We need a programmable two-wheeled robot kit for our course for 10 to 12 year olds. It should build up into a chopper motorcycle, with a long raked front, a steered front wheel and a driven back one. Plan on 10,000 kits a year. We make our own flat teaching blocks and the kit has to go together with them: 3 mm thick, 3.2 mm holes on a 12 mm grid, M3 screws. Our toolroom already holds block fits to 0.01 mm. Children build with their fingers, a cross-head screwdriver and a 5.5 mm spanner, and they should see the wiring and plug it in themselves.

It has to stand and drive without a hand on it, indoors, on tables and thin carpet. I want 0.3 to 0.5 m/s at 6 V: slower is dull, faster goes off the table. It should steer at least 30 degrees each way. Somebody will pick it up by the front wheel, so allow 5 N upward there at any steering angle. It runs on ordinary shop cells and lasts a 90 minute lesson. Cells get changed without taking the robot apart, but the compartment mustn't open in a child's hands or leave bits to lose. EN 62115 for electric toys applies. Ready to run it stays under 450 g and fits a shelf space 380 long, 130 wide and 180 mm high, leads plugged in.

Schools have USB mini-B leads for programming and our 38 kHz infrared handset for driving. Leave room for at least two extra sensors on the usual three-pin 2.54 mm plugs. I'm aiming for a factory cost of 30 dollars without cells. Tools come on top of that, so don't make us buy two where one will do.

# The design

**What the brief fixes**

The grid, holes and block thickness are given. The hardest load is the robot lifted by its front wheel: 5 N at the end of a long fork, at any steering angle. For the drive I take thin carpet as 10% of the weight. At the 450 g limit that is 0.44 N, or 10 N mm at a 22 mm wheel radius.

**Standing on two wheels**

The tyres are flat, with 13.8 mm of level tread. I estimate that this holds the robot to about 5 degrees of lean with the fork straight. At full lock the front contact moves about 25 mm sideways and leaves less, which is still to be worked out. Beyond that, two feet on the neck catch it. They hang 2.7 mm above the floor with the fork straight and 4.3 mm near full lock, because steering lifts the front.

**One gearmotor, used twice**

One gearmotor would have torque enough. It would also need a separate bearing block at the axle's other end, which means another mould, and its mass would sit to one side. Two equal gearmotors face each other across the wheel and carry the axle at both ends. That costs a second motor and gear set but no second set of moulds.

The speed band sets the gearing. With a 9,000 rpm N20 motor, two stages of 28:8 and 36:9 give 14:1 and 1.5 m/s, three times too fast. Adding a 30:9 stage gives 46.7:1:

- Speed is 9,000 / 46.7 = 193 rpm, or 0.44 m/s on a 44 mm wheel.
- Stall torque is 0.002 N m × 46.7 × 0.73 = 0.068 N m each, 136 N mm together against the 10 needed.

The gears are module 0.5, alternately acetal and nylon. The output gear is one piece with its shaft. The shaft runs greased in the gear case and in a boss on the motor case, so no bearings are bought. Each end has a 10 mm socket for the double-flat acetal axle.

**A frame of plates and pegs**

Two side plates stand 36 mm apart, joined by a cross block in front and a rear adapter behind. Their lower rear corner, 48 × 18 mm, is left out for the gearmotors, which hang from side adapters on 6.5 mm pegs. A held wheel puts 68 N mm on pegs 12 mm apart, a pull of 5.7 N. I estimate the grip at 15 N or more per peg, still to be tested.

Pegs are 3.22 mm in 3.20 mm holes. In the gussets, the side adapters, the deck joints and the controller base, one peg of each group is round and locates. The others are diamond-shaped and give way along the line to it, so a pitch error does not jam the joint. Gussets with four pegs on each face turn the grid by 45 degrees into the neck.

**A steering stem that spares the servo**

At 35 degrees of lock the wheel's centre is 48 mm from the steering axis. The 5 N lift then twists the head with 98 N mm. A 0.1 N m servo would have nothing in hand, so I buy a micro servo with 0.18 N m.

Bending is worse. With the fork straight, the same lift puts about 0.69 N m on the steering axis. A servo's output bush is about 2 mm long and would see over 300 N at its edges. Instead the horn is a 10 mm thick acetal stem in a head tube 11 mm long on the servo housing, and the servo floats 0.25 mm sideways below it. Ball bearings would do the same at more cost.

**The fork**

Each fork beam is twelve cells long, 144 × 12 × 3 mm, and hangs on one bolt. The robot's weight swings it forward until it bears on its bracket's edge, 12.6 degrees ahead of the steering axis. At full lock the lift has a sideways part of 2.0 N. Over 126 mm, shared by two beams of 8.7 mm³ section modulus at their weakest, between the first two holes, that is 15 MPa, or 29 MPa if one beam takes it all. Fore-and-aft bending adds 4 MPa there. ABS yields near 40 MPa. Each further cell would add 10 mm of length.

**Cells at the sides**

Two motors at 0.15 A, the servo at 0.25 A and the electronics at 0.03 A draw about 0.6 A with everything in motion, or 0.9 Ah in 90 minutes. That would nearly empty AAA cells. Four AA cells hold about twice as much and weigh 92 g. They go in two boxes, upright, flat against the outer beams. The robot is then 108 mm wide over the boxes. Set edge-on, the 33 mm boxes would make it 138 mm, over the limit.

The lid hooks in at the bottom and closes with one screw. The screw's neck turns free in a 1.7 mm hole that its M2 thread cannot slip through, so it stays with the lid. The lid itself would still come off and could be lost, so a 1 mm nylon cord ties it to the case, knotted in a small well in the lid and behind the case's floor. The lid needs 35 mm of cord to come clear and has 39 mm, which folds up beside the wires when the box is closed.

**Controller and leads**

The controller is pegged on the deck. It has USB, an infrared receiver, two buttons, a power switch and four three-pin ports, one of which takes the servo. Resettable fuses protect the supply, each motor and the ports. All leads run outside in open loops. Battery plugs are red and motor plugs white. No lead crosses the steering joint.

**Forty-two moulds**

A kit holds 75 moulded pieces, 750,000 a year, so injection moulding is the only process near the cost aim. There are 43 different shapes. One hub half serves four times, one beam three times. The foot has holes only, so that one shape fits both sides; with pegs it would need a left and a right mould. The gussets need their pegs and are handed, so the two share one two-cavity mould. That makes 42 moulds.

- Blocks, cases and hubs are ABS, which moulds accurately enough for the peg fits.
- Horn, front axle and bushes are acetal, because they slide in ABS. The rear axle, which is only pressed in, is acetal too.
- Tyres, collars and strain reliefs are TPE.

Flat blocks need no slides. Adapters are cored from below to walls of 1.2 mm.

**Building and service**

The gearmotors close first, with the rear wheel and its axle between them. Nuts slide up slots in the cross block, the side plates are bolted on with the rear adapter between them, then come top plate and side adapters. The drive is pressed up from below. Gussets, neck and servo follow, then feet, head with fork, and handlebar. Controller, beams and battery boxes go on last, and the leads are plugged in. Cells are changed from outside with the box in place.

**Check against the brief**

- Fits the blocks: met by size, 3 mm thick with 3.2 mm holes on a 12 mm grid. Peg force is to be tested.
- Build with the named tools: to be tested with children.
- Wiring in sight and plugged in by hand: met, five plugs on top of the controller.
- Stands and drives unaided: to be tested.
- 0.3 to 0.5 m/s at 6 V: met, 0.44 free and about 0.41 on carpet.
- Steering of 30 degrees: met at the handlebar, 35 each way. The axis is raked 45 degrees, so the wheel's track on the floor turns only 26. If you mean the track, the limit must rise to 40.
- 5 N at the front wheel: met in the fork by calculation, 19 MPa at full lock, or 33 MPa if one beam takes the whole sideways part, against about 40. The servo has the torque, but above its continuous 0.06 N m, so only briefly. It then draws about 0.5 A and the ports' fuse holds 0.35 A, so the fuse must be sized again. Fork brackets, head plate and peg joints are to be tested.
- 90 minutes: to be tested.
- Cells changed in place: met. Compartment stays shut in a child's hands: a hook and a screw hold it, to be tested. Nothing to lose: the screw stays in the lid and the cord keeps the lid on the case. The cord's hold, and whether children fold its slack in, are to be tested.
- EN 62115: to be tested.
- 450 g: met, 390 g estimated.
- 380 × 130 × 180 mm: met, about 335 × 110 × 156 with leads, at full lock for the width.
- USB mini-B and 38 kHz handset: both provided for.
- Two extra sensors: met for room, three free ports. They carry 6 V; whether your sensors take that is still to be asked.
- 30 dollars: not costed, which must be done before release. Shared shapes, plain bearings and motors without encoders serve it.
- One tool where one will do: met but for the gussets. They are handed and share one two-cavity mould, which costs more than a single one but less than two; that makes 42 moulds in all.

Weak spots:

- The peg fits need tools tuned to 0.01 mm.
- Only the program limits the steering; there is no hard stop. The servo can turn 90 degrees each way, so the housing needs one.
- The front tyre touches the floor about 33 mm ahead of the steering axis, measured square to it, so the servo must hold a straight line.
- One bolt per beam lets the fork swing back if it is pulled. The bracket must get an edge behind the beam too.
- Battery and motor plugs differ only in colour. A fuse limits the current if they are swapped, but this stays open until the motors get plugs of another shape.

design.py (build123d, millimetres) builds the pieces and their assembly, and ends with product, the parts list, where each made piece names the folder of its shop programs. Its other words: bodies: what moves as one, the first standing still; joins: how the copies of a body hold; joints: a tree, each at 0 in the pose drawn; holds_by: the pair that keeps a setting, or hand, or load; couples: gears, screws, belts and cables; rolls: how it runs on the floor; cables: drawn only; order: each copy with the way it comes from, and how far; show: about six seconds of the product at work; along: threaded on before the wire is fixed; yearly: how many are made in a year; spec: the ratings, loads, sizes and flows of such a product; drives: what moves each axis. Part 1 of 3:

FILE: design.py
"""2 block kit, built as the chopper motorcycle. The robot faces -y, its left is +x, the rear axle stands above the origin."""
import math

from build123d import *


# ---- The block system
PITCH = 12
HALF = PITCH / 2
THICK = 3
HOLE = 3.2
# The moulds' peg inserts and hole pins are ground and tuned to 0.01 either way, as for all toy blocks.
GRIP = 0.02  # interference of a peg or an axle, on the diameter: about 25 N by hand for a round peg, and elastic, so that blocks part and join again
PEG_NOSE, PEG_TAPER = 1.1, 0.04  # a peg's tapered end, and what its radius loses there
PEG_LAND, PEG_RELIEF = 1.2, 0.15  # a diamond peg grips on two lands, and is relieved between them
LEAD_IN = 0.3
WALL = 1.2
RIB = 1
DRAFT = 0.6
SHUT_DRAFT = 3  # where the mould's halves shut on each other
GATE_ROOM = 0.6  # over a gate, for its vestige
INSIDE_R, ROOT_R = 0.6, 0.4  # in the corners between walls; at the roots of ribs, and where a part stands close
PLATE_CORNER = 1
BEAM_CORNER = 2.5
COMB_R = 5  # honeycomb recess, to its corners
COMB_RING = 2.9  # land round each hole
COMB_DEEP = 0.5
COMB_NOTCH = (5, 4.4)  # three-sided recess between two cells at an edge: base, height
TUBE_D, TUBE_BORE = 6, 3.6  # in an adapter's open side
END_HOLE = 2.4
CELL_LINE = (0.5, 0.2)  # groove between an adapter's cells: wide, deep
RUN = 0.2  # running clearance, on the diameter
TIGHT = 0.04  # interference of the spline and of plug contacts
WIRE, PINCH = 1.2, 0.2  # a lead's wires, and how far a clamp squeezes them
SIDES = (-1, 1)  # right, left

# ---- Body
SIDE_X = 18  # inner face of the side plates
SIDE_CELLS, SIDE_ROWS = 6, 3
SIDE_Y, SIDE_Z = -18, 36  # their middle
SIDE_CUT_Y = -30  # behind this the lower half is left out for the gearmotors
DECK_Z = SIDE_Z + SIDE_ROWS * HALF
BOLT_Z = DECK_Z - HALF
BOLT_YS = (-48, -36)
TOP_CELLS, TOP_ROWS, TOP_Y = 7, 3, -6
DECK_PEGS = [(k * PITCH, 0, HALF) for k in (-1, 0, 1)]  # on cross block and rear adapter, into the top plate
CROSS_Y = sum(BOLT_YS) / 2
CROSS_END = 1.6  # end wall under the nuts
NUT_FLATS, NUT_H = 5.5, 4  # ISO 10511 M3
NUT_POCKET, NUT_PINCH, NUT_RIB = 5.7, 5.3, 0.5  # a nut's slot, the gap between the ribs that keep the nut in it, and their radius
REAR_Y, REAR_CELLS = 30, 5  # rear adapter
REAR_PEG_YS = (0, 12)  # its arms' pegs in the side plates
RAIL_Y, RAIL_Z = -6, 42  # middle of the side adapters
RAIL_X = SIDE_X + THICK + HALF
BEAM_CELLS = 5
BEAM_Y = RAIL_Y + PITCH
MOUNT_YS = (-18, -6)  # long pegs that carry a gearmotor
MOUNT_PEG = 6.5  # through the motor plate and the whole wall of the motor case
MOTOR_PLATE_W = 18
BEND_Z, BEND_ANGLE = 79, 45
BENT_FOOT_Z = 4
BENT_HOLE_ZS = range(12, 73, PITCH)
BENT_LEAD, BENT_CELLS = 8, 3  # from the bend to the first hole of the slanted arm

# ---- Neck: u runs up along it, w up across it
NECK_Y, NECK_Z, NECK_ANGLE = -73, 55, 45
NECK_X = SIDE_X + 2 * THICK  # inner face of the neck plates
NECK_CELLS, NECK_U = 7, -6
FOOT_U, FOOT_W = -42, -18  # corner cell of a foot
GUSSET_U, GUSSET_L, GUSSET_W = -21, 40, 19
GUSSET_OUT = [(-6, -HALF), (-18, HALF), (-30, -HALF), (-36, 0)]  # u, w of the pegs into the neck plate
GUSSET_Y, GUSSET_Z = -42, 30  # middle of the four pegs into the side plate
SERVO_U = 30  # middle of housing, cheeks and neck adapters
HOUSING_L, HOUSING_W = 3 * PITCH, 2 * PITCH
SPACER_W = NECK_X - HOUSING_W / 2 - THICK
COVER_LOW, COVER_SEAT, HOUSING_SEAM, HOUSING_TOP = -15, -12, -9, 20  # the cover's underside, its screws' seats, the joint, the top
HOUSING_CORNER, COVER_NOTCH = 1.5, 4.3
HOUSING_WALL, HOUSING_RIB, HOUSING_RIB_LOW, HOUSING_RIB_Y = 1.4, 1.5, 2, 4  # inside
HOUSING_SCREWS = [(a * (HOUSING_W / 2 - 2.4), b * (HOUSING_L / 2 - 2.4)) for a in SIDES for b in SIDES]
LEAD_NOTCH = (4, WIRE - PINCH)  # the cover clamps the servo's lead in it
PILOT_19, PILOT_22, PILOT_DEEP = 1.55, 1.8, 6.2  # for tapping screws 1.9 and 2.2

# ---- Hobby servo, micro size, as built into a kit's case: no ears, and the lead at the far end
SERVO_L, SERVO_W, SERVO_H, SERVO_AX = 22.8, 12.2, 22.7, 6.1
SERVO_BOSS, SERVO_BOSS_H, SERVO_GEAR_COVER, SERVO_BUSH = 11.6, 4, 5.6, 2
SPLINE_D, SPLINE_TEETH, SPLINE_H = 4.8, 21, 3
SPLINE_GROOVE = (0.24, 0.3, 2.6)  # deep, wide, long
SERVO_LEAD_Z = 4
SERVO_MID = SERVO_AX - SERVO_L / 2
SPLINE_TOP = SERVO_H + SERVO_BOSS_H + SPLINE_H
SERVO_LOW = COVER_LOW + HOUSING_WALL  # it stands on the cover's floor
SERVO_PLAY = 0.25  # all round: the servo follows the horn, so that only torque passes its spline

# ---- Steering head: d runs forward from the steering axis
STEER_U = 40  # the servo's output
AXIS_Y = SERVO_U - STEER_U  # in the housing
STEER_POSE, STEER_LIMIT = 33, 35
HEAD_D, HEAD_W = 27, 15  # front face and middle of the head plate
HEAD_TOP = HEAD_W + 3 * HALF
HEAD_AXLE_HOLE = 4.8
TUBE_LOW, TUBE_TOP, TUBE_OUT, TUBE_WEB = 15, 26, 14, 9  # the housing's head tube, in which the horn runs in grease
HORN_JOURNAL, HORN_FLANGE, HORN_PLAY = (10.1, 9.8), 12, 0.1  # its journal at the lower and the upper end, thrust flange, play under the head bracket
HORN_LIFT = 0.4  # between flange and head tube, so that the cover never clamps the servo against the horn
HORN_FLATS, HORN_END = 7.4, HEAD_TOP - 1.6  # the keyed end that carries the head bracket
HORN_INSERT = (3, 5)  # M3, and its length
BRACKET_SPAN, BRACKET_WEB, BRACKET_CHANNEL = 30, 2.5, 5.6  # over its cross piece; its roof; between its cheeks, which hold the nuts
BRACKET_CHEEK = [(15, -12), (17, -2 * PITCH)]  # d and depth of the cheeks' free edge
NUT_LAND = (2.5, 20.5)  # on each cheek, without draft, so that the lower nut's flats are held as closely as the upper one's: wide, and how far down
GRIP_CELLS, GRIP_SWEEP = 3, 45
FORK_CELLS = 12
FORK_X = 3 * HALF + THICK / 2
FORK_SET = 7.5  # from the bracket's inner face to the fork bolt
FORK_RAKE = 12.6  # where the beam bears on the bracket's edge
FORK_SLOT = (3.4, 8, 1.8)

# ---- Wheels
WHEEL_R = 22
TYRE_W, TYRE_RIBS, TYRE_GROOVE = 15, 64, 0.45
RIM_R, FLANGE_R, HUB_W, HUB_WALL, HUB_BOSS = 19, 21, 19, 1.5, 6.8
HUB_POCKET = (6.2, 1.8)  # beside the axle's flats, for the vestige of the output shaft's gate
HUB_PIN, HUB_PIN_R, HUB_SOCKET, AXLE_SEAT = 2.6, 12, 5, 3.5
RIM_DRAFT, TYRE_STRETCH, COLLAR_STRETCH = 1, 0.4, 0.3
AXLE_D, AXLE_FLATS = 4, 3
AXLE_SOCKET = 10  # depth in each end of a gearmotor's shaft
FRONT_AXLE_L, REAR_AXLE_L = 65, HUB_W + 2 * AXLE_SOCKET
BUSH_D, BUSH_WAIST, BUSH_LONG, BUSH_SHORT = 8.2, 6.6, 8.2, 4
COLLAR_D, COLLAR_L = 8.6, 5
END_PLAY = 0.25  # each side

# ---- Gearmotor: x forward from the axle, z outward from the face beside the wheel
DRIVE_X = 10.2  # beside the rear wheel
DRIVE_FRONT, DRIVE_REAR, DRIVE_H, DRIVE_CORNER = 29.5, 11, 22, 2.5
DRIVE_L, DRIVE_MID = DRIVE_FRONT + DRIVE_REAR, (DRIVE_FRONT - DRIVE_REAR) / 2
GEAR_ROOM_TOP = 9.8
MOTOR_SEAT = GEAR_ROOM_TOP + WALL
DRIVE_TOP = 29.3
DRIVE_BOSS_D, DRIVE_BOSS_H, DRIVE_BEARING_L = 18, 6.5, 5.8
DRIVE_RING_X, DRIVE_RING_D, DRIVE_RING_H = 18.5, 17, 0.5
DRIVE_RIB_Y, DRIVE_RIB_R = 4, 0.6  # along the front
DRIVE_SIDE_WALL, DRIVE_PAD, DRIVE_FLANGE, DRIVE_NOTCH = 1.6, 2.7, 2, 4.9  # the pads thicken the side walls round the peg holes
DRIVE_CORNERS = [(DRIVE_FRONT, -DRIVE_H / 2), (-DRIVE_REAR, DRIVE_H / 2)]
DRIVE_SCREWS = [(x - math.copysign(DRIVE_CORNER, x), y - math.copysign(DRIVE_CORNER, y)) for x, y in DRIVE_CORNERS]
DRIVE_DOWELS = [(x, -y) for x, y in DRIVE_SCREWS]  # line up gear case, middle plate and motor case
DOWEL_D, DOWEL_L, DOWEL_PLAY, DOWEL_BOSS = 1.8, 4, 0.1, 3.6
DRIVE_WIRE_Y, DRIVE_WIRE_NOTCH = -2, (3, WIRE - PINCH)  # the middle plate clamps the lead in it
MODULE, PRESSURE_ANGLE, SHIFT, BACKLASH = 0.5, 20, 0.4, 0.08
PINION_TIP, WHEEL_TIP, TIP_ROOM = 0.65, 0.45, 0.15  # beyond the pitch circle: a pair of teeth stays in mesh with the centres 0.3 apart
MOTOR_TEETH, FIRST_TEETH, SECOND_TEETH, OUTPUT_TEETH, PINION_TEETH = 8, 28, 30, 36, 9
STAGE_ANGLES = (-7.5, 15, 166)  # lines of centres: output to second gear, to first gear, to motor
RATIO = FIRST_TEETH / MOTOR_TEETH * SECOND_TEETH / PINION_TEETH * OUTPUT_TEETH / PINION_TEETH
GEAR_PIN, GEAR_PIN_L, GEAR_PIN_HOLE, GEAR_PIN_SLIP, GEAR_PLAY = 1.5, 10, 1.48, 1.6, 0.1  # its holes in the gear case and in the middle plate
OUTPUT_Z, SECOND_Z, FIRST_Z = (1.9, 4), (4.8, 6.4), (7.2, 8.8)  # faces of the three wheels, further apart than float and tilt can close
SECOND_LOW, FIRST_LOW, PINION_LOW = 1.6, 2.6, 7.2
GEAR_HIGH = GEAR_ROOM_TOP - GEAR_PLAY
CLUSTER_HIGH = GEAR_HIGH - GATE_ROOM  # a cluster gear's hub and the motor's pinion carry their gates, and end free
THRUST_R, THRUST_WAY = 2.1, 230  # the half collars that keep the cluster gears down: inside radius, and the side that is clear of the other gears
PIN_SHOULDER, PIN_VENT = (MOTOR_SEAT - GEAR_PIN_L) / 2, 1  # a step in the hole stops each end of a gear pin
JOURNAL_D, OUTPUT_HUB_D, OUTER_JOURNAL_D, CLUSTER_HUB_D = 6, 6.1, 5.5, 3.5  # journals, pins and teeth run in grease
SHAFT_PLAY, SHAFT_CORE = 0.15, 2.8  # the output shaft's end play at its collar, and its bore between the sockets
SHAFT_ROOM = 0.6  # at its outer end, into which the nylon grows as it takes up water
SHAFT_LOW, SHAFT_TOP = HUB_W / 2 - DRIVE_X, DRIVE_TOP + DRIVE_BOSS_H - WALL - SHAFT_ROOM  # its inner end stops on the wheel's hub
MOTOR_D, MOTOR_FLATS, MOTOR_L, MOTOR_SHAFT = 12, 10, 15, 1  # N20 can
MOTOR_BOSS, MOTOR_TAIL, MOTOR_TAB_X = 4, 1.5, 4.3
MOTOR_KEY = (2.5, 1.6, 2.5)  # lugs beside the can's flat: off its middle, long, high
PINION_BORE, SHAFT_KNURL = 0.99, 1.08  # the knurl cuts its own grooves in the pinion

# ---- Battery box: y up, z outward from the face that is pegged to the beams; the lid is the rounded outer side
BOX_L, BOX_W, BOX_T, BOX_ROUND, BOX_EDGE, BOX_WALL = 69, 33, 18, 8, 2.5, 1.3
BOX_X, BOX_Y, BOX_Z = RAIL_X + HALF + THICK, REAR_Y, 62.5
BOX_SEAM, BAY_END = 9.5, BOX_L / 2 - BOX_WALL
LID_ENDS = (0.1 - BAY_END, BAY_END - 0.4)  # between the case's end walls, with room to swing
LID_GROOVES, LID_GROOVE = [-27 + 1.5 * k for k in range(5)], (10, 0.7, 0.25)  # thumb grip: where; long, wide, deep
HOOK_W, HOOK_T, HOOK_TOP, HOOK_REACH, LID_SWING = 6, 1.1, 16.4, 1.2, 8  # the lid hooks into the case's lower wall and swings shut
CELL_D, CELL_L, CELL_X, CELL_Z = 14.3, 50.3, 7.3, 9.3  # IEC LR6
CONTACT_T, CONTACT_W, CONTACT_H, CONTACT_SPRING, CONTACT_DOME = 0.4, 8.6, 10, 4.5, 1
CONTACT_PRESS = 0.3  # the springs are 7 long when free and 4.5 as fitted, and are drawn only this far into the cells
CONTACT_BARB = (0.2, 1.2)  # on each edge, where it bites into its slot: high, long
CONTACT_LOW = RIB - BAY_END
CONTACT_HIGH = CONTACT_LOW + 2 * CONTACT_T + CONTACT_SPRING + CELL_L + CONTACT_DOME
CONTACT_TAB_X, CONTACT_TAB_L = 4.8, 2.6
SLOT_LIP, SLOT_TOP = 0.9, 12  # how far a slot's lip covers its contact, and the slot's height
LUG_LOW = CELL_Z + CONTACT_H / 2 + 0.1  # the lid's lugs over the contacts
BOX_SCREW, BOX_SCREW_SEAT, BOX_BOSS = (0, 25.5), 15, 6
BOX_INSERT = (2, 4)  # M2, and its length
CORD_D, CORD_HOLE, CORD_KNOT = 1, 1.2, (3, 2.6)  # the cord that keeps the lid on the case, its holes, and the well for its knot in the lid: wide, deep
CORD_LID, CORD_CASE = (5.5, 30), (0, 30)  # where it passes them
LID_SCREW_L, LID_SCREW_PITCH, LID_SCREW_WAIST, LID_SCREW_NECK, LID_HOLE = 6, 0.4, 2.4, 1.4, 1.7  # captive: once its thread has been run through the lid, the neck turns free in the hole
BOX_BEAM_PEGS = [(k * PITCH, RAIL_Z - BOX_Z) for k in (-1, 0, 1)]
BOX_POST_PEGS = [(0, z - BOX_Z) for z in BENT_HOLE_ZS[-2:]]
RELIEF_Z, RELIEF_W, RELIEF_NECK, RELIEF_FLANGE, RELIEF_TAIL = 11, 6.6, 4.6, 1.8, 5.4

# ---- Controller: z up from its underside
CASE_L, CASE_W, CASE_CORNER = 61, 52, 2
CASE_Y, CASE_Z = -3, DECK_Z + THICK
CASE_SEAM, CASE_LIP, CASE_EDGE, CASE_TOP = 2, 1, 10.3, 14.3
CROWN_BASE, CROWN_TOP = (49, -29, 20.5), (37.2, -20, 17)  # width, front, rear
CASE_PEGS = [(s * PITCH, y - CASE_Y) for s in SIDES for y in MOUNT_YS[:1] + (BEAM_Y,)]
CASE_SCREWS = [(-12.5, 16), (12.5, 16), (0, -17.5)]
CASE_POSTS = [(s * x, y) for s in SIDES for x, y in ((21, -24), (10, -4.5), (13, 24))]
CASE_SCREW_SEAT, BOSS_D, HEAD_ROOM = 1.8, 4.2, 4
BOARD_L, BOARD_W, BOARD_T, BOARD_Z, BOARD_CORNER, BOARD_SCREW_HOLE = 57, 48, 1.6, 3.2, 1.5, 2.2
BOARD_TOP = BOARD_Z + BOARD_T
TAIL = 2.4  # clipped leads, from the board's top
BUTTON_AT = [(s * 10, -11.3) for s in SIDES]
BUTTON_D, BUTTON_TOP, BUTTON_FLANGE, BUTTON_TRAVEL = 13, 15, 15, 0.25
CASE_ROOM = 0.4  # between the top shell and whatever stands on the board
BUTTON_SEAT = CASE_TOP - WALL - CASE_ROOM - BOARD_TOP  # top of the flange, over the board
TACT_W, TACT_BODY, TACT_H, TACT_STEM = 6, 3.5, 7, 3.5
TACT_PINS = [(a * 3.25, b * 2.25) for a in SIDES for b in SIDES]
BATTERY_SOCKETS = [(s * 6.5, 24.5) for s in SIDES]
MOTOR_SOCKETS = [(s * 19, 24.5) for s in SIDES]
SOCKET_L, SOCKET_W, SOCKET_H, SOCKET_FLOOR, SOCKET_SET = 7.4, 5.7, 7, 1.8, -0.5  # JST XH, two poles
SOCKET_PINS = [(s * 1.25, 0) for s in SIDES]
PLUG_L, PLUG_W, PLUG_TOP = 5.8, 4.1, 12.2
PORTS = [(s * 19.5, y) for y in (-13.5, 12.5) for s in SIDES]
SERVO_PORT = PORTS[1]
PORT_PITCH, PORT_PIN, PORT_BASE, PORT_H, PORT_PLUG_H = 2.54, 0.64, 2.5, 8.5, 14
PORT_PINS = [(0, k * PORT_PITCH) for k in (-1, 0, 1)]
USB_AT, USB_W, USB_H, USB_FRONT, USB_BACK = (14.5, -23.8), 7.7, 3.95, 5.85, 3.35  # USB mini-B
USB_PINS = [(s * 2.2, 0) for s in SIDES]
USB_PANEL = (2, 23, 0.3)  # sunk field round the socket: from, to, depth
EYE_AT = (0, -22.8)
EYE_PINS = [(k * PORT_PITCH, 0) for k in (-1, 0, 1)]
EYE_WINDOW = (6.6, 6.4, -24)  # width, length, middle
LAMP_AT, LAMP_HOLE = (0, -2), 1.6
POWER_AT, POWER_L, POWER_W, POWER_LEVER, POWER_TRAVEL = (20.8, -0.5), 8.6, 4.4, 2, 2
POWER_PINS, POWER_LEGS = [(0, k * 2) for k in (-1, 0, 1)], [(0, s * 4.1) for s in SIDES]
USB_NOTCH = (USB_W + 2 * CASE_ROOM, BOARD_TOP - 0.3, BOARD_TOP + USB_H + 0.25)  # width, sill, head
POWER_NOTCH = (POWER_LEVER + POWER_TRAVEL + 1, BOARD_TOP + 0.7, BOARD_TOP + 3.7)

UP = (Align.CENTER, Align.CENTER, Align.MIN)
DOWN = (Align.CENTER, Align.CENTER, Align.MAX)


def polar(r, degrees):
    return Vector(r * math.cos(math.radians(degrees)), r * math.sin(math.radians(degrees)))


SECOND_AT = polar(MODULE * (OUTPUT_TEETH + PINION_TEETH) / 2, STAGE_ANGLES[0])
FIRST_AT = SECOND_AT + polar(MODULE * (SECOND_TEETH + PINION_TEETH) / 2, STAGE_ANGLES[1])
MOTOR_AT = FIRST_AT + polar(MODULE * (FIRST_TEETH + MOTOR_TEETH) / 2, STAGE_ANGLES[2])


# ---------------------------------------------------------------- features that the blocks share

def grid(columns, rows=1):
    """Cell centres of a block, about its middle."""
    return [((i - (columns - 1) / 2) * PITCH, (j - (rows - 1) / 2) * PITCH) for i in range(columns) for j in range(rows)]


def corner_holes(cells):
    """The half-pitch holes, where four cells meet."""
    return [(x + HALF, y + HALF) for x, y in cells if {(x + PITCH, y), (x, y + PITCH), (x + PITCH, y + PITCH)} <= set(cells)]


def honeycomb(cells, bores=None):
    """The recesses of a flat face: a hexagon round each cell's land, a notch between cells along the edges."""
    base, height = COMB_NOTCH
    notches = [Location((x + HALF, y), 90 - 90 * s) for x, y in cells for s in SIDES
               if (x + PITCH, y) in cells and not {(x, y + s * PITCH), (x + PITCH, y + s * PITCH)} & set(cells)]
    with BuildSketch() as comb:
        with Locations(*cells):
            RegularPolygon(COMB_R, 6)
            Circle(COMB_RING, mode=Mode.SUBTRACT)
        for at, d in (bores or {}).items():
            with Locations(at):
                Circle(d / 2 + RIB, mode=Mode.SUBTRACT)
        with Locations(*notches):
            Polygon((-base / 2, HALF - RIB), (0, HALF - RIB - height), (base / 2, HALF - RIB), align=None)
    return comb.sketch


def peg(length=THICK, hole=HOLE):
    """A plain round peg on the XY plane, with a tapered end and a lead-in."""
    full, slim = (hole + GRIP) / 2, (hole + GRIP) / 2 - PEG_TAPER
    return turned((0, 0), (full, 0), (full, length - PEG_NOSE), (slim, length - LEAD_IN), (slim - LEAD_IN, length), (0, length))


def diamond_peg(length=THICK):
    """A peg that grips across x and is relieved along x, so that it takes up an error of pitch."""
    with BuildPart() as pin:
        add(peg(length))
        with BuildSketch():
            Circle(HOLE / 2 - PEG_RELIEF)
            Rectangle(PEG_LAND, 2 * HOLE)
        extrude(amount=length, taper=DRAFT, mode=Mode.INTERSECT)
    return pin.part


def peg_group(places, way, length=THICK):
    """The pegs that enter one block together: the one nearest their middle is round and locates it, the others are diamond pegs, each relieved toward that one."""
    places = [Vector(at) for at in places]
    middle = sum(places, Vector()) / len(places)
    locator, *others = sorted(places, key=lambda at: round((at - middle).length, 3))
    return [facing(locator, way) * peg(length), *[Plane(at, x_dir=locator - at, z_dir=way) * diamond_peg(length) for at in others]]


def inside_corners(part):
    """The sharp edges at which two faces meet in a hollow."""
    faces = {}
    for face in part.faces():
        for edge in face.edges():
            faces.setdefault(edge, []).append(face)
    corners = ShapeList()
    for edge, pair in faces.items():
        if len(pair) == 2 and edge.length > 0.01:
            a, b = [face.normal_at(edge @ 0.5) for face in pair]
            if a.get_angle(b) > 10 and part.is_inside(edge @ 0.5 + (a - b).normalized() * 0.02):
                corners.append(edge)
    return corners


def pockets(section, depth, radius=INSIDE_R):
    """What a core takes out, from z = 0 up: drafted, and rounded in its corners and round its floor."""
    with BuildPart() as core:
        extrude(section, depth, dir=(0, 0, 1), taper=DRAFT)
    return [solid.fillet(radius, [edge for edge in solid.edges() if edge.center().Z > 0.01]) for solid in core.solids()]


def block_hole(d=HOLE):
    """Through a plate about z = 0, with a lead-in at each mouth."""
    half = [(d / 2, THICK / 2 - LEAD_IN), (d / 2 + LEAD_IN, THICK / 2), (0, THICK / 2)]
    return turned(*half, *[(r, -z) for r, z in half[::-1]])


def mouth(d, lead=LEAD_IN):
    """The lead-in of a hole that goes down from z = 0."""
    return turned((0, 0), (d / 2 + lead, 0), (d / 2 - lead, -2 * lead), (0, -2 * lead))


def facing(origin, way):
    return Plane(origin, z_dir=way).location


def flat_block(outline, comb, holes, bores=None, pegs=()):
    """A plate about z = 0, with its pattern on both faces."""
    with BuildPart() as block:
        extrude(outline, THICK / 2, both=True)
        for s in SIDES:
            extrude(Pos(0, 0, s * THICK / 2) * comb, COMB_DEEP, dir=(0, 0, -s), mode=Mode.SUBTRACT)
        bores = {at: (bores or {}).get(at, HOLE) for at in holes}
        for d in set(bores.values()):
            with Locations(*[at for at in holes if bores[at] == d]):
                add(block_hole(d), mode=Mode.SUBTRACT)
        for x, y in pegs:
            with Locations((x, y, THICK / 2)):
                add(peg())
    return block.part


def plain_block(columns, rows, corner=PLATE_CORNER, bores=None):
    cells = grid(columns, rows)
    with BuildSketch() as outline:
        RectangleRounded(columns * PITCH, rows * PITCH, corner)
    return flat_block(outline.sketch, honeycomb(cells, bores), cells + corner_holes(cells), bores)


def adapter(pattern, width=PITCH, side_pegs=True, top_pegs=(), end_pegs=False):
    """A square bar along x, cored from below. Each cell of the pattern has crossed ribs (x) or a tube (o)."""
    length, cells = len(pattern) * PITCH, grid(len(pattern))
    with BuildPart() as block:
        with BuildSketch():
            RectangleRounded(length, width, 0.6)
        extrude(amount=HALF, both=True, taper=DRAFT)
        with BuildSketch(mode=Mode.PRIVATE) as cores:
            for at, kind in zip(cells, pattern):
                with Locations(at):
                    Rectangle(PITCH - 2 * WALL, width - 2 * WALL)
                    if kind == "x":
                        for turn in (-45, 45):
                            Rectangle(PITCH * math.sqrt(2), RIB, rotation=turn, mode=Mode.SUBTRACT)
                    else:
                        Circle(TUBE_D / 2, mode=Mode.SUBTRACT)
                        Rectangle(RIB if width == PITCH else TUBE_BORE + RIB, width, mode=Mode.SUBTRACT)
                        Circle(TUBE_BORE / 2)
        with Locations((0, 0, -HALF)):
            add(pockets(cores.sketch, PITCH - WALL), mode=Mode.SUBTRACT)
        for s in SIDES:
            roots = [(x, s * (width / 2 - LEAD_IN), 0) for x, _ in cells]
            if side_pegs and len(cells) > 2:
                add(peg_group(roots, (0, s, 0), THICK + LEAD_IN))
            elif side_pegs:
                with Locations(*[facing(at, (0, s, 0)) for at in roots]):
                    add(peg(THICK + LEAD_IN))
            with Locations(facing((s * (length / 2 - LEAD_IN), 0, 0), (s, 0, 0))):
                if end_pegs:
                    add(peg(THICK + LEAD_IN))
                else:
                    Cylinder(END_HOLE / 2, 2 * WALL + LEAD_IN, mode=Mode.SUBTRACT)
        with Locations(*[(x + HALF, 0, HALF) for x, _ in cells[:-1]]):
            Box(CELL_LINE[0], width, CELL_LINE[1], align=DOWN, mode=Mode.SUBTRACT)
        for x in top_pegs:
            with Locations((x, 0, HALF)):
                add(peg())
    return block.part


def post(d, height, draft=DRAFT):
    """A drafted boss or core pin on the XY plane, d across at its root."""
    with BuildPart() as boss:
        with BuildSketch():
            Circle(d / 2)
        extrude(amount=height, taper=draft)
    return boss.part


def hanging(x, y, z):
    return Location((x, y, z), (180, 0, 0))


def axle_section(more=0.0):
    """Kit axle, 4 mm with two flats."""
    with BuildSketch() as section:
        Circle((AXLE_D + more) / 2)
        Rectangle(AXLE_FLATS + more, 2 * AXLE_D, mode=Mode.INTERSECT)
    return section.sketch


def keyed_bore(length):
    """For an axle, from z = 0 up: a straight seat that grips it, then a guide that widens; the flats carry the torque"""
    with BuildPart() as bore:
        extrude(axle_section(-GRIP), AXLE_SEAT)
        extrude(Pos(0, 0, AXLE_SEAT) * axle_section(-GRIP), length - AXLE_SEAT, taper=-DRAFT)
    return bore.part


def axle_mouth():
    """The lead-in of a keyed bore that goes down from z = 0."""
    with BuildPart() as lead:
        extrude(axle_section(2 * LEAD_IN), -2 * LEAD_IN, taper=45)
    return lead.part


def turned(*profile):
    """A solid of revolution about z, from (r, z) corners."""
    with BuildPart() as solid:
        with BuildSketch(Plane.XZ):
            with BuildLine():
                Polyline(*profile, close=True)
            make_face()
        revolve(axis=Axis.Z)
    return solid.part


# ---------------------------------------------------------------- flat blocks

def make_side_plate():
    cut = SIDE_CUT_Y - SIDE_Y
    every = grid(SIDE_CELLS, SIDE_ROWS)
    kept = lambda places: [(x, y) for x, y in places if x < cut or y > 0]
    with BuildSketch() as outline:
        Rectangle(SIDE_CELLS * PITCH, SIDE_ROWS * PITCH)
        with Locations((cut, 0)):
            Rectangle(SIDE_CELLS * PITCH, SIDE_ROWS * PITCH, align=(Align.MIN, Align.MAX), mode=Mode.SUBTRACT)
        fillet(outline.vertices(), PLATE_CORNER)
    cells = kept(every)
    comb = [face for face in honeycomb(cells).faces() if face.center().X < cut or face.center().Y > HALF + COMB_RING + RIB]
    return flat_block(outline.sketch, Sketch(comb), cells + kept(corner_holes(every)))


def make_top_plate():
    return plain_block(TOP_CELLS, TOP_ROWS)


def make_neck_plate():
    return plain_block(NECK_CELLS, 2)


def make_cheek():
    return plain_block(3, 2)


def make_head_plate():
    with BuildPart() as plate:
        add(plain_block(3, 3, bores={(0, -PITCH): HEAD_AXLE_HOLE}))
        with Locations(*[(s * PITCH, -PITCH, -THICK / 2) for s in SIDES]):  # two screw heads sit deeper, to clear the fork nuts
            Cylinder(COMB_RING + RUN, COMB_DEEP, align=UP, mode=Mode.SUBTRACT)
    return plate.part


def make_beam():
    return plain_block(BEAM_CELLS, 1, BEAM_CORNER)


def make_fork_beam():
    return plain_block(FORK_CELLS, 1, BEAM_CORNER, bores={grid(FORK_CELLS)[-1]: AXLE_D + RUN})


def make_motor_plate():
    cells = grid(len(MOUNT_YS))
    with BuildSketch() as outline:
        RectangleRounded(len(MOUNT_YS) * PITCH, MOTOR_PLATE_W, PLATE_CORNER)
    return flat_block(outline.sketch, honeycomb(cells), cells)


def make_grip():
    cells = grid(GRIP_CELLS)
    with BuildSketch() as outline:
        RectangleRounded(GRIP_CELLS * PITCH, PITCH, PLATE_CORNER)
    return flat_block(outline.sketch, honeycomb(cells), [], pegs=cells)


def make_bent_beam():
    """The bend is the origin; one arm hangs along -y, the other leans toward +x."""
    arms = [(-90, [(BEND_Z - z, 0) for z in BENT_HOLE_ZS], BEND_Z - BENT_FOOT_Z),
            (90 - BEND_ANGLE, [(BENT_LEAD + k * PITCH, 0) for k in range(BENT_CELLS)], BENT_LEAD + BENT_CELLS * PITCH - HALF)]
    mitre = HALF * math.tan(math.radians(BEND_ANGLE / 2))
    with BuildSketch() as outline:
        for turn, _, length in arms:
            with Locations(Rot(0, 0, turn) * Pos((length - mitre) / 2, 0)):
                Rectangle(length + mitre, PITCH)
        fillet(outline.vertices().filter_by(lambda v: Vector(v).length > PITCH), PLATE_CORNER)
    comb = Sketch([face for turn, cells, _ in arms for face in (Rot(0, 0, turn) * honeycomb(cells)).faces()])
    return flat_block(outline.sketch, comb, [tuple(polar(r, turn))[:2] for turn, cells, _ in arms for r, _ in cells])


def make_foot():
    """An L of five cells about its corner cell, alike on both faces, so that it fits either side."""
    cells = [(0, 0), (0, PITCH), (0, 2 * PITCH), (PITCH, 0), (2 * PITCH, 0)]
    with BuildSketch() as outline:
        with Locations((-HALF, -HALF)):
            Rectangle(3 * PITCH, PITCH, align=Align.MIN)
            Rectangle(PITCH, 3 * PITCH, align=Align.MIN)
        fillet(outline.vertices(), PLATE_CORNER / 2)
    return flat_block(outline.sketch, honeycomb(cells), cells)


def gusset(side):
    """Turns the grid by 45 degrees between side plate and neck plate, with four pegs in each"""
    at = Vector(NECK_Y - GUSSET_Y, GUSSET_Z - NECK_Z).rotate(Axis.Z, -NECK_ANGLE)
    square = Location((at.X - GUSSET_U, at.Y, 0), -NECK_ANGLE)
    with BuildPart() as plate:
        with BuildSketch():
            RectangleRounded(GUSSET_L, GUSSET_W, BEAM_CORNER)
            with Locations(square):
                RectangleRounded(GUSSET_W, GUSSET_W, BEAM_CORNER)
        extrude(amount=THICK / 2, both=True)
        add(peg_group([(u - GUSSET_U, w, -side * THICK / 2) for u, w in GUSSET_OUT], (0, 0, -side)))
        with Locations(square):
            add(peg_group([(x, y, side * THICK / 2) for x, y in grid(2, 2)], (0, 0, side)))
    return plate.part


def make_neck_gusset():
    return gusset(-1)


def make_left_neck_gusset():
    return gusset(1)


# ---------------------------------------------------------------- adapters and brackets

def make_side_adapter():
    with BuildPart() as block:
        add(adapter("xox"))
        add(peg_group([(y - RAIL_Y, 0, HALF) for y in MOUNT_YS], (0, 0, 1), MOUNT_PEG))
    return block.part


def make_rear_adapter():
    """Carries the deck and the bent beams; two arms reach forward beside the wheel and tie the side plates together"""
    front, back = REAR_PEG_YS[0] - HALF - REAR_Y, -HALF
    arms = [(s * (SIDE_X - HALF / 2), (front + back) / 2) for s in SIDES]
    with BuildPart() as block:
        add(adapter("xoxox", side_pegs=False, end_pegs=True))
        add(peg_group(DECK_PEGS, (0, 0, 1)))
        with BuildSketch() as plan:
            with Locations(*arms):
                Rectangle(HALF, back - front)
            with Locations(*[(x, back + WALL / 4) for x, _ in arms]):
                Rectangle(HALF + 2 * RIB, WALL / 2)
            fillet(plan.vertices().filter_by(lambda v: abs(v.Y - back) < RUN and SIDE_X - HALF - RUN < abs(v.X) < SIDE_X + RUN), INSIDE_R)
        extrude(amount=HALF, both=True, taper=DRAFT)
        with BuildSketch(mode=Mode.PRIVATE) as cores:
            with Locations(*[(x, y + WALL / 2) for x, y in arms]):
                Rectangle(HALF - 2 * WALL, back - front - WALL)
                Rectangle(HALF, RIB, mode=Mode.SUBTRACT)
        with Locations((0, 0, -HALF)):
            add(pockets(cores.sketch, PITCH - WALL), mode=Mode.SUBTRACT)
        with Locations(*[facing((s * (SIDE_X - LEAD_IN), y - REAR_Y, 0), (s, 0, 0)) for s in SIDES for y in REAR_PEG_YS]):
            add(peg(THICK + LEAD_IN))
    return block.part


def make_foot_adapter():
    return adapter("oo", top_pegs=[x for x, _ in grid(2)])


def make_neck_adapter():
    return adapter("oo", width=SPACER_W)


def make_cross_block():
    """Joins the side plates. Each nut is pushed up a slot, between two ribs that keep it, until a seat stops it on its screw's axis."""
    length, pocket, slot = 2 * SIDE_X, PITCH - 2 * CROSS_END, NUT_H + LEAD_IN
    nuts = [(s * (SIDE_X - CROSS_END - slot / 2), y - CROSS_Y) for s in SIDES for y in BOLT_YS]
    corner = NUT_FLATS / math.sqrt(3)
    with BuildPart() as block:
        with BuildSketch():
            RectangleRounded(length, 2 * PITCH, 0.6)
        extrude(amount=HALF, both=True, taper=DRAFT)
        with BuildSketch(Plane.XY.offset(-HALF)):
            with Locations(*[(s * PITCH, b * HALF) for s in SIDES for b in SIDES]):
                Rectangle(pocket, NUT_POCKET)
            with Locations(*[(x - math.copysign((slot + WALL) / 2, x), y + b * (HOLE + RUN + NUT_POCKET) / 4) for x, y in nuts for b in SIDES]):
                Rectangle(WALL, (NUT_POCKET - HOLE - RUN) / 2, mode=Mode.SUBTRACT)  # shoulders behind the nuts
        extrude(amount=PITCH - CROSS_END, dir=(0, 0, 1), taper=DRAFT, mode=Mode.SUBTRACT)
        fillet([edge for edge in inside_corners(block.part) if abs(edge.center().X) < SIDE_X - CROSS_END - slot - WALL + RUN], ROOT_R)  # a nut's own slot stays square
        with BuildSketch(mode=Mode.PRIVATE) as cores:
            with Locations(*[(s * PITCH, 0) for s in SIDES]):
                Rectangle(pocket, PITCH - NUT_POCKET - 2 * WALL)
            with Locations(*[(0, b * (HALF - WALL / 4)) for b in SIDES]):
                Rectangle(PITCH, PITCH - 1.5 * WALL)
        with Locations((0, 0, -HALF)):
            add(pockets(cores.sketch, PITCH - CROSS_END), mode=Mode.SUBTRACT)
        for x, y in nuts:  # seats and ribs
            with BuildSketch(Plane.YZ.offset(x)):
                with Locations((y, 0)):
                    Polygon((NUT_FLATS / 2 + RUN, corner / 2 - RUN / math.sqrt(3)), (NUT_FLATS / 2 + RUN, HALF - RIB), (-NUT_FLATS / 2 - RUN, HALF - RIB),
                            (-NUT_FLATS / 2 - RUN, corner / 2 - RUN / math.sqrt(3)), (0, corner), align=None)
            extrude(amount=slot / 2, both=True)
            with Locations(*[(x + math.copysign(RIB, x), y + b * (NUT_PINCH / 2 + NUT_RIB), -corner / 2) for b in SIDES]):
                Cylinder(NUT_RIB, corner + RIB, align=UP)
                Cone(NUT_RIB / 2, NUT_RIB, RIB, align=DOWN)
        with Locations(*[facing((s * SIDE_X, y - CROSS_Y, 0), (s, 0, 0)) for s in SIDES for y in BOLT_YS]):
            Cylinder(HOLE / 2, 2 * CROSS_END + RIB / 2, mode=Mode.SUBTRACT)
        add(peg_group(DECK_PEGS, (0, 0, 1)))
    return block.part


def make_fork_bracket():
    """An angle about its outer corner: the leg along x lies on the head plate, the leg along y carries the beam."""
    slot_w, slot_l, slot_deep = FORK_SLOT
    with BuildPart() as bracket:
        with BuildSketch() as profile:
            Rectangle(PITCH + HALF, THICK, align=Align.MIN)
            Rectangle(THICK, THICK + FORK_SET + HALF, align=Align.MIN)
            fillet(profile.vertices().sort_by_distance((0, 0, 0))[0], PLATE_CORNER)
        extrude(amount=HALF, both=True, taper=DRAFT)
        with Locations(facing((PITCH, 0, 0), (0, 1, 0)), facing((0, THICK + FORK_SET, 0), (1, 0, 0))):
            Cylinder(HOLE / 2, 3 * THICK, mode=Mode.SUBTRACT)
        with Locations((WALL + slot_w / 2, 0, 0)):
            Box(slot_w, 2 * slot_deep, slot_l, mode=Mode.SUBTRACT)
    return bracket.part


def horn_key(more=0.0):
    """The horn's end, with two flats; its screw draws the bracket down on its taper."""
    with BuildSketch() as section:
        Circle((HORN_JOURNAL[1] + more) / 2)
        Rectangle(HORN_FLATS + more, TUBE_OUT, mode=Mode.INTERSECT)
    return section.sketch


def make_head_bracket():
    """A channel from a boss on the horn forward (-y), then down behind the head plate; its top is z = 0, and its pegs carry the handlebar"""
    front, boss = HEAD_D - THICK, HEAD_TOP - TUBE_TOP - HORN_PLAY
    land_w, land_low = NUT_LAND
    with BuildPart() as bracket:
        with BuildSketch():
            Rectangle(PITCH, HEAD_D, align=(Align.CENTER, Align.MAX))
        extrude(amount=-2 * PITCH, taper=DRAFT)
        with BuildSketch(Plane.YZ):
            Polygon((0, 0), (-front, 0), (-front, -2 * PITCH), *[(-d, z) for d, z in BRACKET_CHEEK[::-1]], (-TUBE_OUT / 2, -boss), (0, -boss), align=None)
        extrude(amount=PITCH, both=True, mode=Mode.INTERSECT)
        with BuildSketch(Plane.XY.offset(-BRACKET_WEB)):
            Rectangle(BRACKET_CHANNEL, front - THICK, align=(Align.CENTER, Align.MAX))
        extrude(amount=-2 * PITCH, taper=-DRAFT, mode=Mode.SUBTRACT)
        with Locations(*[(s * (BRACKET_CHANNEL + RIB) / 2, THICK - front + (land_w - RIB) / 2) for s in SIDES]):
            Box(RIB, land_w + RIB, land_low, align=DOWN)
        with Locations(hanging(0, 0, 0)):
            add(post(TUBE_OUT, boss))
        with BuildSketch():
            SlotOverall(BRACKET_SPAN, PITCH - 2 * RIB)
        extrude(amount=-BRACKET_WEB)
        extrude(Pos(0, 0, -boss) * horn_key(-GRIP), boss + HORN_END - HEAD_TOP, taper=DRAFT, mode=Mode.SUBTRACT)
        extrude(Pos(0, 0, -boss) * horn_key(2 * LEAD_IN), 2 * LEAD_IN, taper=45, mode=Mode.SUBTRACT)
        Cylinder(HOLE / 2, 2 * THICK, mode=Mode.SUBTRACT)
        with Locations(*[facing((0, -front, -HALF - k * PITCH), (0, 1, 0)) for k in (0, 1)]):
            Cylinder(HOLE / 2, 2 * THICK, mode=Mode.SUBTRACT)
        with Locations(*[(s * PITCH, 0) for s in SIDES]):
            add(peg())
    return bracket.part


# ---------------------------------------------------------------- steering

def spline_socket():
    """For a micro servo's spline, 4.8 mm with 21 teeth."""
    deep, wide, _ = SPLINE_GROOVE
    with BuildSketch() as section:
        Circle((SPLINE_D - TIGHT) / 2)
        with PolarLocations((SPLINE_D + wide) / 2 - deep + TIGHT, SPLINE_TEETH):
            Circle((wide - TIGHT / 2) / 2, mode=Mode.SUBTRACT)
    return section.sketch


def steering_journal(more=0.0):
    """Corners (r, w) of the journal, at the lower end of the head tube and at the upper."""
    return [((d + more) / 2, w) for d, w in zip(HORN_JOURNAL, (TUBE_LOW, TUBE_TOP))]


def make_horn():
    """The steering stem: it sits on the servo's spline, runs in the head tube with its flange underneath, and carries the head bracket; z is w"""
    spline, (size, long) = SERVO_LOW + SPLINE_TOP, HORN_INSERT
    low, flange = spline - SPLINE_GROOVE[2], TUBE_LOW - HORN_LIFT
    with BuildPart() as horn:
        add(turned((0, low), (HORN_FLANGE / 2, low), (HORN_FLANGE / 2, flange), (HORN_JOURNAL[0] / 2, flange), steering_journal()[1], (0, TUBE_TOP)))
        extrude(Pos(0, 0, TUBE_TOP) * horn_key(), HORN_END - TUBE_TOP, taper=DRAFT)
        chamfer(horn.faces().sort_by(Axis.Z)[-1].edges(), LEAD_IN)
        extrude(Pos(0, 0, spline) * spline_socket(), -SPLINE_H, mode=Mode.SUBTRACT)
        with Locations(hanging(0, 0, HORN_END)):
            Cylinder((size + 1) / 2, long + RIB, align=UP, mode=Mode.SUBTRACT)
            add(post(TUBE_BORE, HORN_END - spline), mode=Mode.SUBTRACT)
    return horn.part


def housing_room():
    """Inside housing and cover, at their joint."""
    with BuildSketch() as room:
        Rectangle(HOUSING_W - 2 * HOUSING_WALL, HOUSING_L - 2 * HOUSING_WALL)
    return room.sketch


def make_servo_housing():
    """The servo's closed, pegged case; the front is -y, and z is w."""
    ceiling, shoulder = HOUSING_TOP - HOUSING_WALL, SERVO_LOW + SERVO_H + HORN_LIFT + SERVO_PLAY
    with BuildPart() as housing:
        with BuildSketch(Plane.XY.offset(HOUSING_SEAM)):
            RectangleRounded(HOUSING_W, HOUSING_L, HOUSING_CORNER)
        extrude(amount=HOUSING_TOP - HOUSING_SEAM)
        with BuildSketch(Plane.XY.offset(HOUSING_SEAM)):
            add(housing_room())
            with Locations(*HOUSING_SCREWS):
                Circle(BOSS_D / 2 - 0.2, mode=Mode.SUBTRACT)
        extrude(amount=ceiling - HOUSING_SEAM, taper=DRAFT, mode=Mode.SUBTRACT)
        with BuildPart(mode=Mode.PRIVATE) as ribs:  # brace the head tube and keep the servo from turning
            with BuildSketch(Plane.XY.offset(ceiling)):
                with Locations((0, AXIS_Y), (0, HOUSING_RIB_Y)):
                    Rectangle(HOUSING_W - HOUSING_WALL, HOUSING_RIB)
                with Locations((0, HOUSING_RIB_Y)):
                    Rectangle(HOUSING_RIB, (HOUSING_L - HOUSING_WALL) / 2 - HOUSING_RIB_Y, align=(Align.CENTER, Align.MIN))
            extrude(amount=HOUSING_RIB_LOW - ceiling, taper=DRAFT)
            for top, long in ((shoulder, SERVO_L), (TUBE_LOW, 2 * SERVO_AX)):
                with BuildSketch(Plane.XY.offset(top)):
                    with Locations((0, AXIS_Y - SERVO_AX + long / 2)):
                        Rectangle(SERVO_W + 2 * SERVO_PLAY, long + 2 * SERVO_PLAY)
                extrude(amount=HOUSING_SEAM - top, taper=-DRAFT, mode=Mode.SUBTRACT)
        add(ribs.part)
        with Locations((0, AXIS_Y, HOUSING_TOP)):  # head tube
            add(post(TUBE_OUT, TUBE_TOP - HOUSING_TOP))
        with BuildSketch(Plane.XY.offset(ceiling)):
            with Locations((0, AXIS_Y)):
                Circle(TUBE_OUT / 2)
                Rectangle(TUBE_WEB, HOUSING_L / 2 + AXIS_Y - RIB / 2, align=(Align.CENTER, Align.MAX))
        extrude(amount=TUBE_LOW - ceiling, taper=DRAFT)
        fillet([edge for edge in inside_corners(housing.part) if edge.length > 2 * HOUSING_RIB or edge.center().Z > ceiling - RUN], INSIDE_R)
        with Locations((0, AXIS_Y)):
            add(turned((0, TUBE_LOW), *steering_journal(RUN), (0, TUBE_TOP)), mode=Mode.SUBTRACT)
        with Locations(*[(x, y, HOUSING_SEAM) for x, y in HOUSING_SCREWS]):
            add(post(PILOT_19, PILOT_DEEP + 2 * RIB), mode=Mode.SUBTRACT)
        with Locations((0, HOUSING_L / 2, HOUSING_SEAM)):
            Box(LEAD_NOTCH[0], 3 * HOUSING_WALL, LEAD_NOTCH[1], align=UP, mode=Mode.SUBTRACT)
        with Locations(facing((0, -HOUSING_L / 2, -HALF), (0, -1, 0)),
                       *[facing((s * HOUSING_W / 2, a * PITCH, b * HALF), (s, 0, 0)) for s in SIDES for a in SIDES for b in SIDES]):
            add(peg())
    return housing.part


def make_servo_cover():
    """The tray that closes the housing from below and carries the servo; z is w."""
    corners, lip = [(a * HOUSING_W / 2, b * HOUSING_L / 2) for a in SIDES for b in SIDES], (HOUSING_W - WALL - RUN / 2) / 2 - HOUSING_WALL
    with BuildPart() as cover:
        with BuildSketch(Plane.XY.offset(HOUSING_SEAM)):
            RectangleRounded(HOUSING_W, HOUSING_L, HOUSING_CORNER)
        extrude(amount=COVER_LOW - HOUSING_SEAM, taper=DRAFT)
        with BuildSketch(Plane.XY.offset(HOUSING_SEAM)):
            add(housing_room())
            with Locations(*corners):
                RectangleRounded(2 * (COVER_NOTCH + WALL), 2 * (COVER_NOTCH + WALL), HEAD_ROOM / 2 + WALL, mode=Mode.SUBTRACT)
            Rectangle(2 * lip - WALL, HOUSING_L, mode=Mode.INTERSECT)
        extrude(amount=SERVO_LOW - HOUSING_SEAM, taper=DRAFT, mode=Mode.SUBTRACT)
        fillet(inside_corners(cover.part), ROOT_R)
        with BuildSketch(Plane.XY.offset(HOUSING_SEAM)):  # two lips locate the housing between its walls and bosses
            with Locations(*[(s * lip, 0) for s in SIDES]):
                Rectangle(WALL, 2 * HOUSING_SCREWS[-1][1] - BOSS_D + RUN)
        extrude(amount=WALL)
        with BuildSketch(Plane.XY.offset(COVER_SEAT)) as notches:
            with Locations(*corners):
                RectangleRounded(2 * COVER_NOTCH, 2 * COVER_NOTCH, HEAD_ROOM / 2 - RUN)
        extrude(notches.sketch, COVER_LOW - COVER_SEAT, taper=-DRAFT, mode=Mode.SUBTRACT)
        with Locations(*[(x, y, COVER_SEAT) for x, y in HOUSING_SCREWS]):
            Cylinder(BOARD_SCREW_HOLE / 2, HOUSING_SEAM - COVER_SEAT, align=UP, mode=Mode.SUBTRACT)
        with Locations(*[hanging(s * HALF, b * PITCH, COVER_LOW) for s in SIDES for b in SIDES]):
            add(peg())
    return cover.part


def make_servo_case():
    """It stands on z = 0, about its output's axis."""
    with BuildPart() as case:
        with BuildSketch():
            with Locations((SERVO_MID, 0)):
                RectangleRounded(SERVO_L, SERVO_W, 0.6)
        extrude(amount=SERVO_H)
        with Locations((0, 0, SERVO_H)):
            Cylinder(SERVO_BOSS / 2, SERVO_BOSS_H, align=UP)
            with Locations((-SERVO_BOSS / 2 - 0.15 * SERVO_GEAR_COVER, 0)):
                Cylinder(SERVO_GEAR_COVER / 2, SERVO_BOSS_H, align=UP)
        with Locations((0, 0, SERVO_H + SERVO_BOSS_H)):
            Hole(SPLINE_D / 2 + RUN, SERVO_BUSH)
        with Locations((SERVO_AX - SERVO_L, 0, SERVO_LEAD_Z)):
            Box(3, 3.9, 1.7, mode=Mode.SUBTRACT)  # where the lead comes out
    return case.part


def make_servo_output():
    deep, wide, long = SPLINE_GROOVE
    with BuildPart() as output:
        with Locations((0, 0, SPLINE_TOP)):
            Cylinder(SPLINE_D / 2, SPLINE_H + SERVO_BUSH, align=DOWN)
            with PolarLocations(SPLINE_D / 2, SPLINE_TEETH):
                Box(2 * deep, wide, long, align=DOWN, mode=Mode.SUBTRACT)
    return output.part

# ---------------------------------------------------------------- wheels

def make_hub_half():
    """Two of these close on each other at z = 0, inside the tyre."""
    ceiling = HUB_W / 2 - HUB_WALL
    with BuildPart() as hub:
        with Locations((0, 0, TYRE_W / 2)):
            Cylinder(FLANGE_R, (HUB_W - TYRE_W) / 2, align=UP)
        fillet(hub.edges().sort_by(Axis.Z)[-1], HUB_WALL)
        with Locations(hanging(0, 0, TYRE_W / 2)):
            add(post(2 * RIM_R, TYRE_W / 2, RIM_DRAFT))
        add(post(2 * (RIM_R - HUB_WALL), ceiling, RIM_DRAFT), mode=Mode.SUBTRACT)
        with Locations(hanging(0, 0, ceiling)):
            add(post(HUB_BOSS, ceiling))
        with Locations(hanging(0, 0, HUB_W / 2)):
            add(keyed_bore(HUB_W / 2), mode=Mode.SUBTRACT)
        with Locations((0, 0, HUB_W / 2)):
            add(axle_mouth(), mode=Mode.SUBTRACT)
            Box(*HUB_POCKET, GATE_ROOM, align=DOWN, mode=Mode.SUBTRACT)
        for s in SIDES:  # two pins and two sockets
            pin, socket = polar(s * HUB_PIN_R, 45), polar(s * HUB_PIN_R, -45)
            with Locations(hanging(pin.X, pin.Y, ceiling)):
                add(post(HUB_PIN + RIB, ceiling))
            with Locations(hanging(pin.X, pin.Y, 0)):
                add(peg(hole=HUB_PIN))
            with Locations(hanging(socket.X, socket.Y, ceiling)):
                add(post(HUB_SOCKET, ceiling))
            with Locations((socket.X, socket.Y, THICK)):
                Cylinder(HUB_PIN / 2, THICK, align=DOWN, mode=Mode.SUBTRACT)
                add(post(HUB_PIN, ceiling - THICK - RIB), mode=Mode.SUBTRACT)
        fillet(inside_corners(hub.part).filter_by_position(Axis.Z, ceiling - RUN, ceiling + RUN), HUB_WALL / 2)
    return hub.part


def make_tyre():
    """The bore is that of the loose tyre, the tread that of the tyre on its rim"""
    bore, edge = RIM_R - TYRE_STRETCH, 0.6
    with BuildPart() as tyre:
        add(turned((bore, -TYRE_W / 2), (WHEEL_R - edge, -TYRE_W / 2), (WHEEL_R, edge - TYRE_W / 2),
                   (WHEEL_R, TYRE_W / 2 - edge), (WHEEL_R - edge, TYRE_W / 2), (bore, TYRE_W / 2)))
        with BuildSketch():
            with PolarLocations(WHEEL_R, TYRE_RIBS, start_angle=180 / TYRE_RIBS):
                Circle(TYRE_GROOVE)
        extrude(amount=TYRE_W, both=True, mode=Mode.SUBTRACT)
    return tyre.part


def axle(length):
    with BuildPart() as rod:
        extrude(Pos(0, 0, -length / 2) * axle_section(), length)
        chamfer(rod.faces().filter_by(Axis.Z).edges(), LEAD_IN)
    return rod.part


def make_front_axle():
    return axle(FRONT_AXLE_L)


def make_rear_axle():
    return axle(REAR_AXLE_L)


def bush(length, flange):
    """A spool about z = 0."""
    bore, out, waist, end, slope = (AXLE_D + RUN) / 2, BUSH_D / 2, BUSH_WAIST / 2, length / 2, 0.25
    half = [(bore, end - LEAD_IN), (bore + LEAD_IN, end), (out - slope, end), (out, end - slope), (out, end - flange), (waist, end - flange - slope)]
    return turned(*half, *[(r, -z) for r, z in half[::-1]])


def make_long_bush():
    return bush(BUSH_LONG, 2.8)


def make_short_bush():
    return bush(BUSH_SHORT, 1.2)


def make_collar():
    with BuildPart() as collar:
        Cylinder(COLLAR_D / 2, COLLAR_L)
        fillet(collar.edges().filter_by(GeomType.CIRCLE), 0.7)
        extrude(axle_section(-COLLAR_STRETCH), COLLAR_L, both=True, mode=Mode.SUBTRACT)
    return collar.part


# ---------------------------------------------------------------- gearmotor

def spur(teeth, round_root=False):
    """Involute teeth, the first on +x; pinions are shifted out and wheels in, and the gears of the slow, loaded end have full round roots"""
    pinion = teeth <= PINION_TEETH
    pitch_r, alpha = MODULE * teeth / 2, math.radians(PRESSURE_ANGLE)
    base = pitch_r * math.cos(alpha)
    tip = pitch_r + (PINION_TIP if pinion else WHEEL_TIP)
    root = pitch_r - (WHEEL_TIP if pinion else PINION_TIP) - TIP_ROOM
    width = MODULE * (math.pi / 2 + 2 * (SHIFT if pinion else -SHIFT) * math.tan(alpha)) - BACKLASH / 2
    involute = lambda a: math.tan(a) - a
    flank = lambda r: math.degrees(width / (2 * pitch_r) + involute(alpha) - involute(math.acos(min(base / r, 1))))
    step = 360 / teeth
    gap = math.radians(step / 2 - flank(base))
    foot = root * math.cos(gap) / (1 - math.sin(gap)) if round_root else root  # where the root meets the flanks
    start = max(base, foot)
    radii = [start + (tip - start) * (k / 4) ** 1.5 for k in range(5)]
    with BuildLine() as tooth:
        for s in SIDES:
            Spline(*[polar(r, s * flank(r)) for r in radii])
            if start > foot:
                Line(polar(foot, s * flank(foot)), polar(start, s * flank(start)))
        ThreePointArc(*[polar(tip, k * flank(tip)) for k in (-1, 0, 1)])
        ThreePointArc(polar(foot, flank(foot)), polar(root, step / 2), polar(foot, step - flank(foot)))
    with BuildSketch() as gear:
        make_face([edge.rotate(Axis.Z, k * step) for k in range(teeth) for edge in tooth.edges()])
    return gear.sketch


def make_motor_pinion():
    with BuildPart() as pinion:
        extrude(Pos(0, 0, PINION_LOW) * spur(MOTOR_TEETH), CLUSTER_HIGH - PINION_LOW, dir=(0, 0, 1))
        Cylinder(PINION_BORE / 2, MOTOR_SEAT, align=UP, mode=Mode.SUBTRACT)
    return pinion.part


def cluster_gear(teeth, low, faces, round_root=False):
    with BuildPart() as gear:
        extrude(Pos(0, 0, low) * spur(PINION_TEETH, round_root), faces[0] - low, dir=(0, 0, 1))
        extrude(Pos(0, 0, faces[0]) * spur(teeth, round_root), faces[1] - faces[0], dir=(0, 0, 1))
        with Locations((0, 0, faces[1])):
            Cylinder(CLUSTER_HUB_D / 2, CLUSTER_HIGH - faces[1], align=UP)
        Cylinder((GEAR_PIN + RUN) / 2, MOTOR_SEAT, align=UP, mode=Mode.SUBTRACT)
    return gear.part


def make_first_gear():
    return cluster_gear(FIRST_TEETH, FIRST_LOW, FIRST_Z)


def make_second_gear():
    return cluster_gear(SECOND_TEETH, SECOND_LOW, SECOND_Z, round_root=True)


def make_output_gear():
    """One with the output shaft, which runs in the gear case and in the motor case's boss; each end has a socket whose floor stops an axle."""
    with BuildPart() as gear:
        extrude(Pos(0, 0, OUTPUT_Z[0]) * spur(OUTPUT_TEETH, round_root=True), OUTPUT_Z[1] - OUTPUT_Z[0], dir=(0, 0, 1))
        add(turned((0, SHAFT_LOW), (JOURNAL_D / 2 - RUN, SHAFT_LOW), (JOURNAL_D / 2, SHAFT_LOW + RUN), (JOURNAL_D / 2, WALL + SHAFT_PLAY),
                   (JOURNAL_D / 2 + RIB, WALL + SHAFT_PLAY), (JOURNAL_D / 2 + RIB, OUTPUT_Z[1]), (OUTPUT_HUB_D / 2, OUTPUT_Z[1]),
                   (OUTER_JOURNAL_D / 2, SHAFT_TOP), (0, SHAFT_TOP)))
        with Locations(hanging(0, 0, SHAFT_LOW + AXLE_SOCKET), (0, 0, SHAFT_TOP - AXLE_SOCKET)):
            add(keyed_bore(AXLE_SOCKET), mode=Mode.SUBTRACT)
        with Locations(hanging(0, 0, SHAFT_LOW)):
            add(axle_mouth(), mode=Mode.SUBTRACT)
        with Locations(hanging(0, 0, SHAFT_TOP - AXLE_SOCKET)):
            add(post(SHAFT_CORE, SHAFT_TOP - SHAFT_LOW - 2 * AXLE_SOCKET), mode=Mode.SUBTRACT)
    return gear.part


def drive_outline(less=0.0, less_across=None):
    with BuildSketch() as outline:
        with Locations((DRIVE_MID, 0)):
            RectangleRounded(DRIVE_L - 2 * less, DRIVE_H - 2 * (less_across or less), DRIVE_CORNER - less)
    return outline.sketch


def make_gear_case():
    """The tray beside the wheel, which holds the gears"""
    with BuildPart() as case:
        extrude(Pos(0, 0, GEAR_ROOM_TOP) * drive_outline(), -GEAR_ROOM_TOP, taper=DRAFT)
        with BuildSketch(Plane.XY.offset(GEAR_ROOM_TOP)) as room:
            add(drive_outline(WALL - 0.1))
            with Locations(*DRIVE_SCREWS):
                Circle(BOSS_D / 2 + 0.1, mode=Mode.SUBTRACT)
            with Locations(*DRIVE_DOWELS):
                Circle(DOWEL_BOSS / 2, mode=Mode.SUBTRACT)
        extrude(room.sketch, WALL - GEAR_ROOM_TOP, taper=DRAFT, mode=Mode.SUBTRACT)
        fillet(inside_corners(case.part), INSIDE_R)
        for at, top in ((SECOND_AT, SECOND_LOW), (FIRST_AT, FIRST_LOW)):
            with Locations((at.X, at.Y, WALL)):
                add(post(BOSS_D, top - GEAR_PLAY - WALL))
                Cylinder(PIN_VENT / 2, 2 * WALL, mode=Mode.SUBTRACT)
            with Locations((at.X, at.Y, PIN_SHOULDER)):
                Cylinder(GEAR_PIN_HOLE / 2, top, align=UP, mode=Mode.SUBTRACT)
        Cylinder((JOURNAL_D + RUN) / 2, 2 * WALL, align=UP, mode=Mode.SUBTRACT)
        with Locations(*[hanging(x, y, GEAR_ROOM_TOP) for x, y in DRIVE_SCREWS]):
            add(post(PILOT_22, PILOT_DEEP + RIB), mode=Mode.SUBTRACT)
        with Locations(*[(x, y, GEAR_ROOM_TOP) for x, y in DRIVE_DOWELS]):
            add(peg(DOWEL_L, DOWEL_D - GRIP))
    return case.part
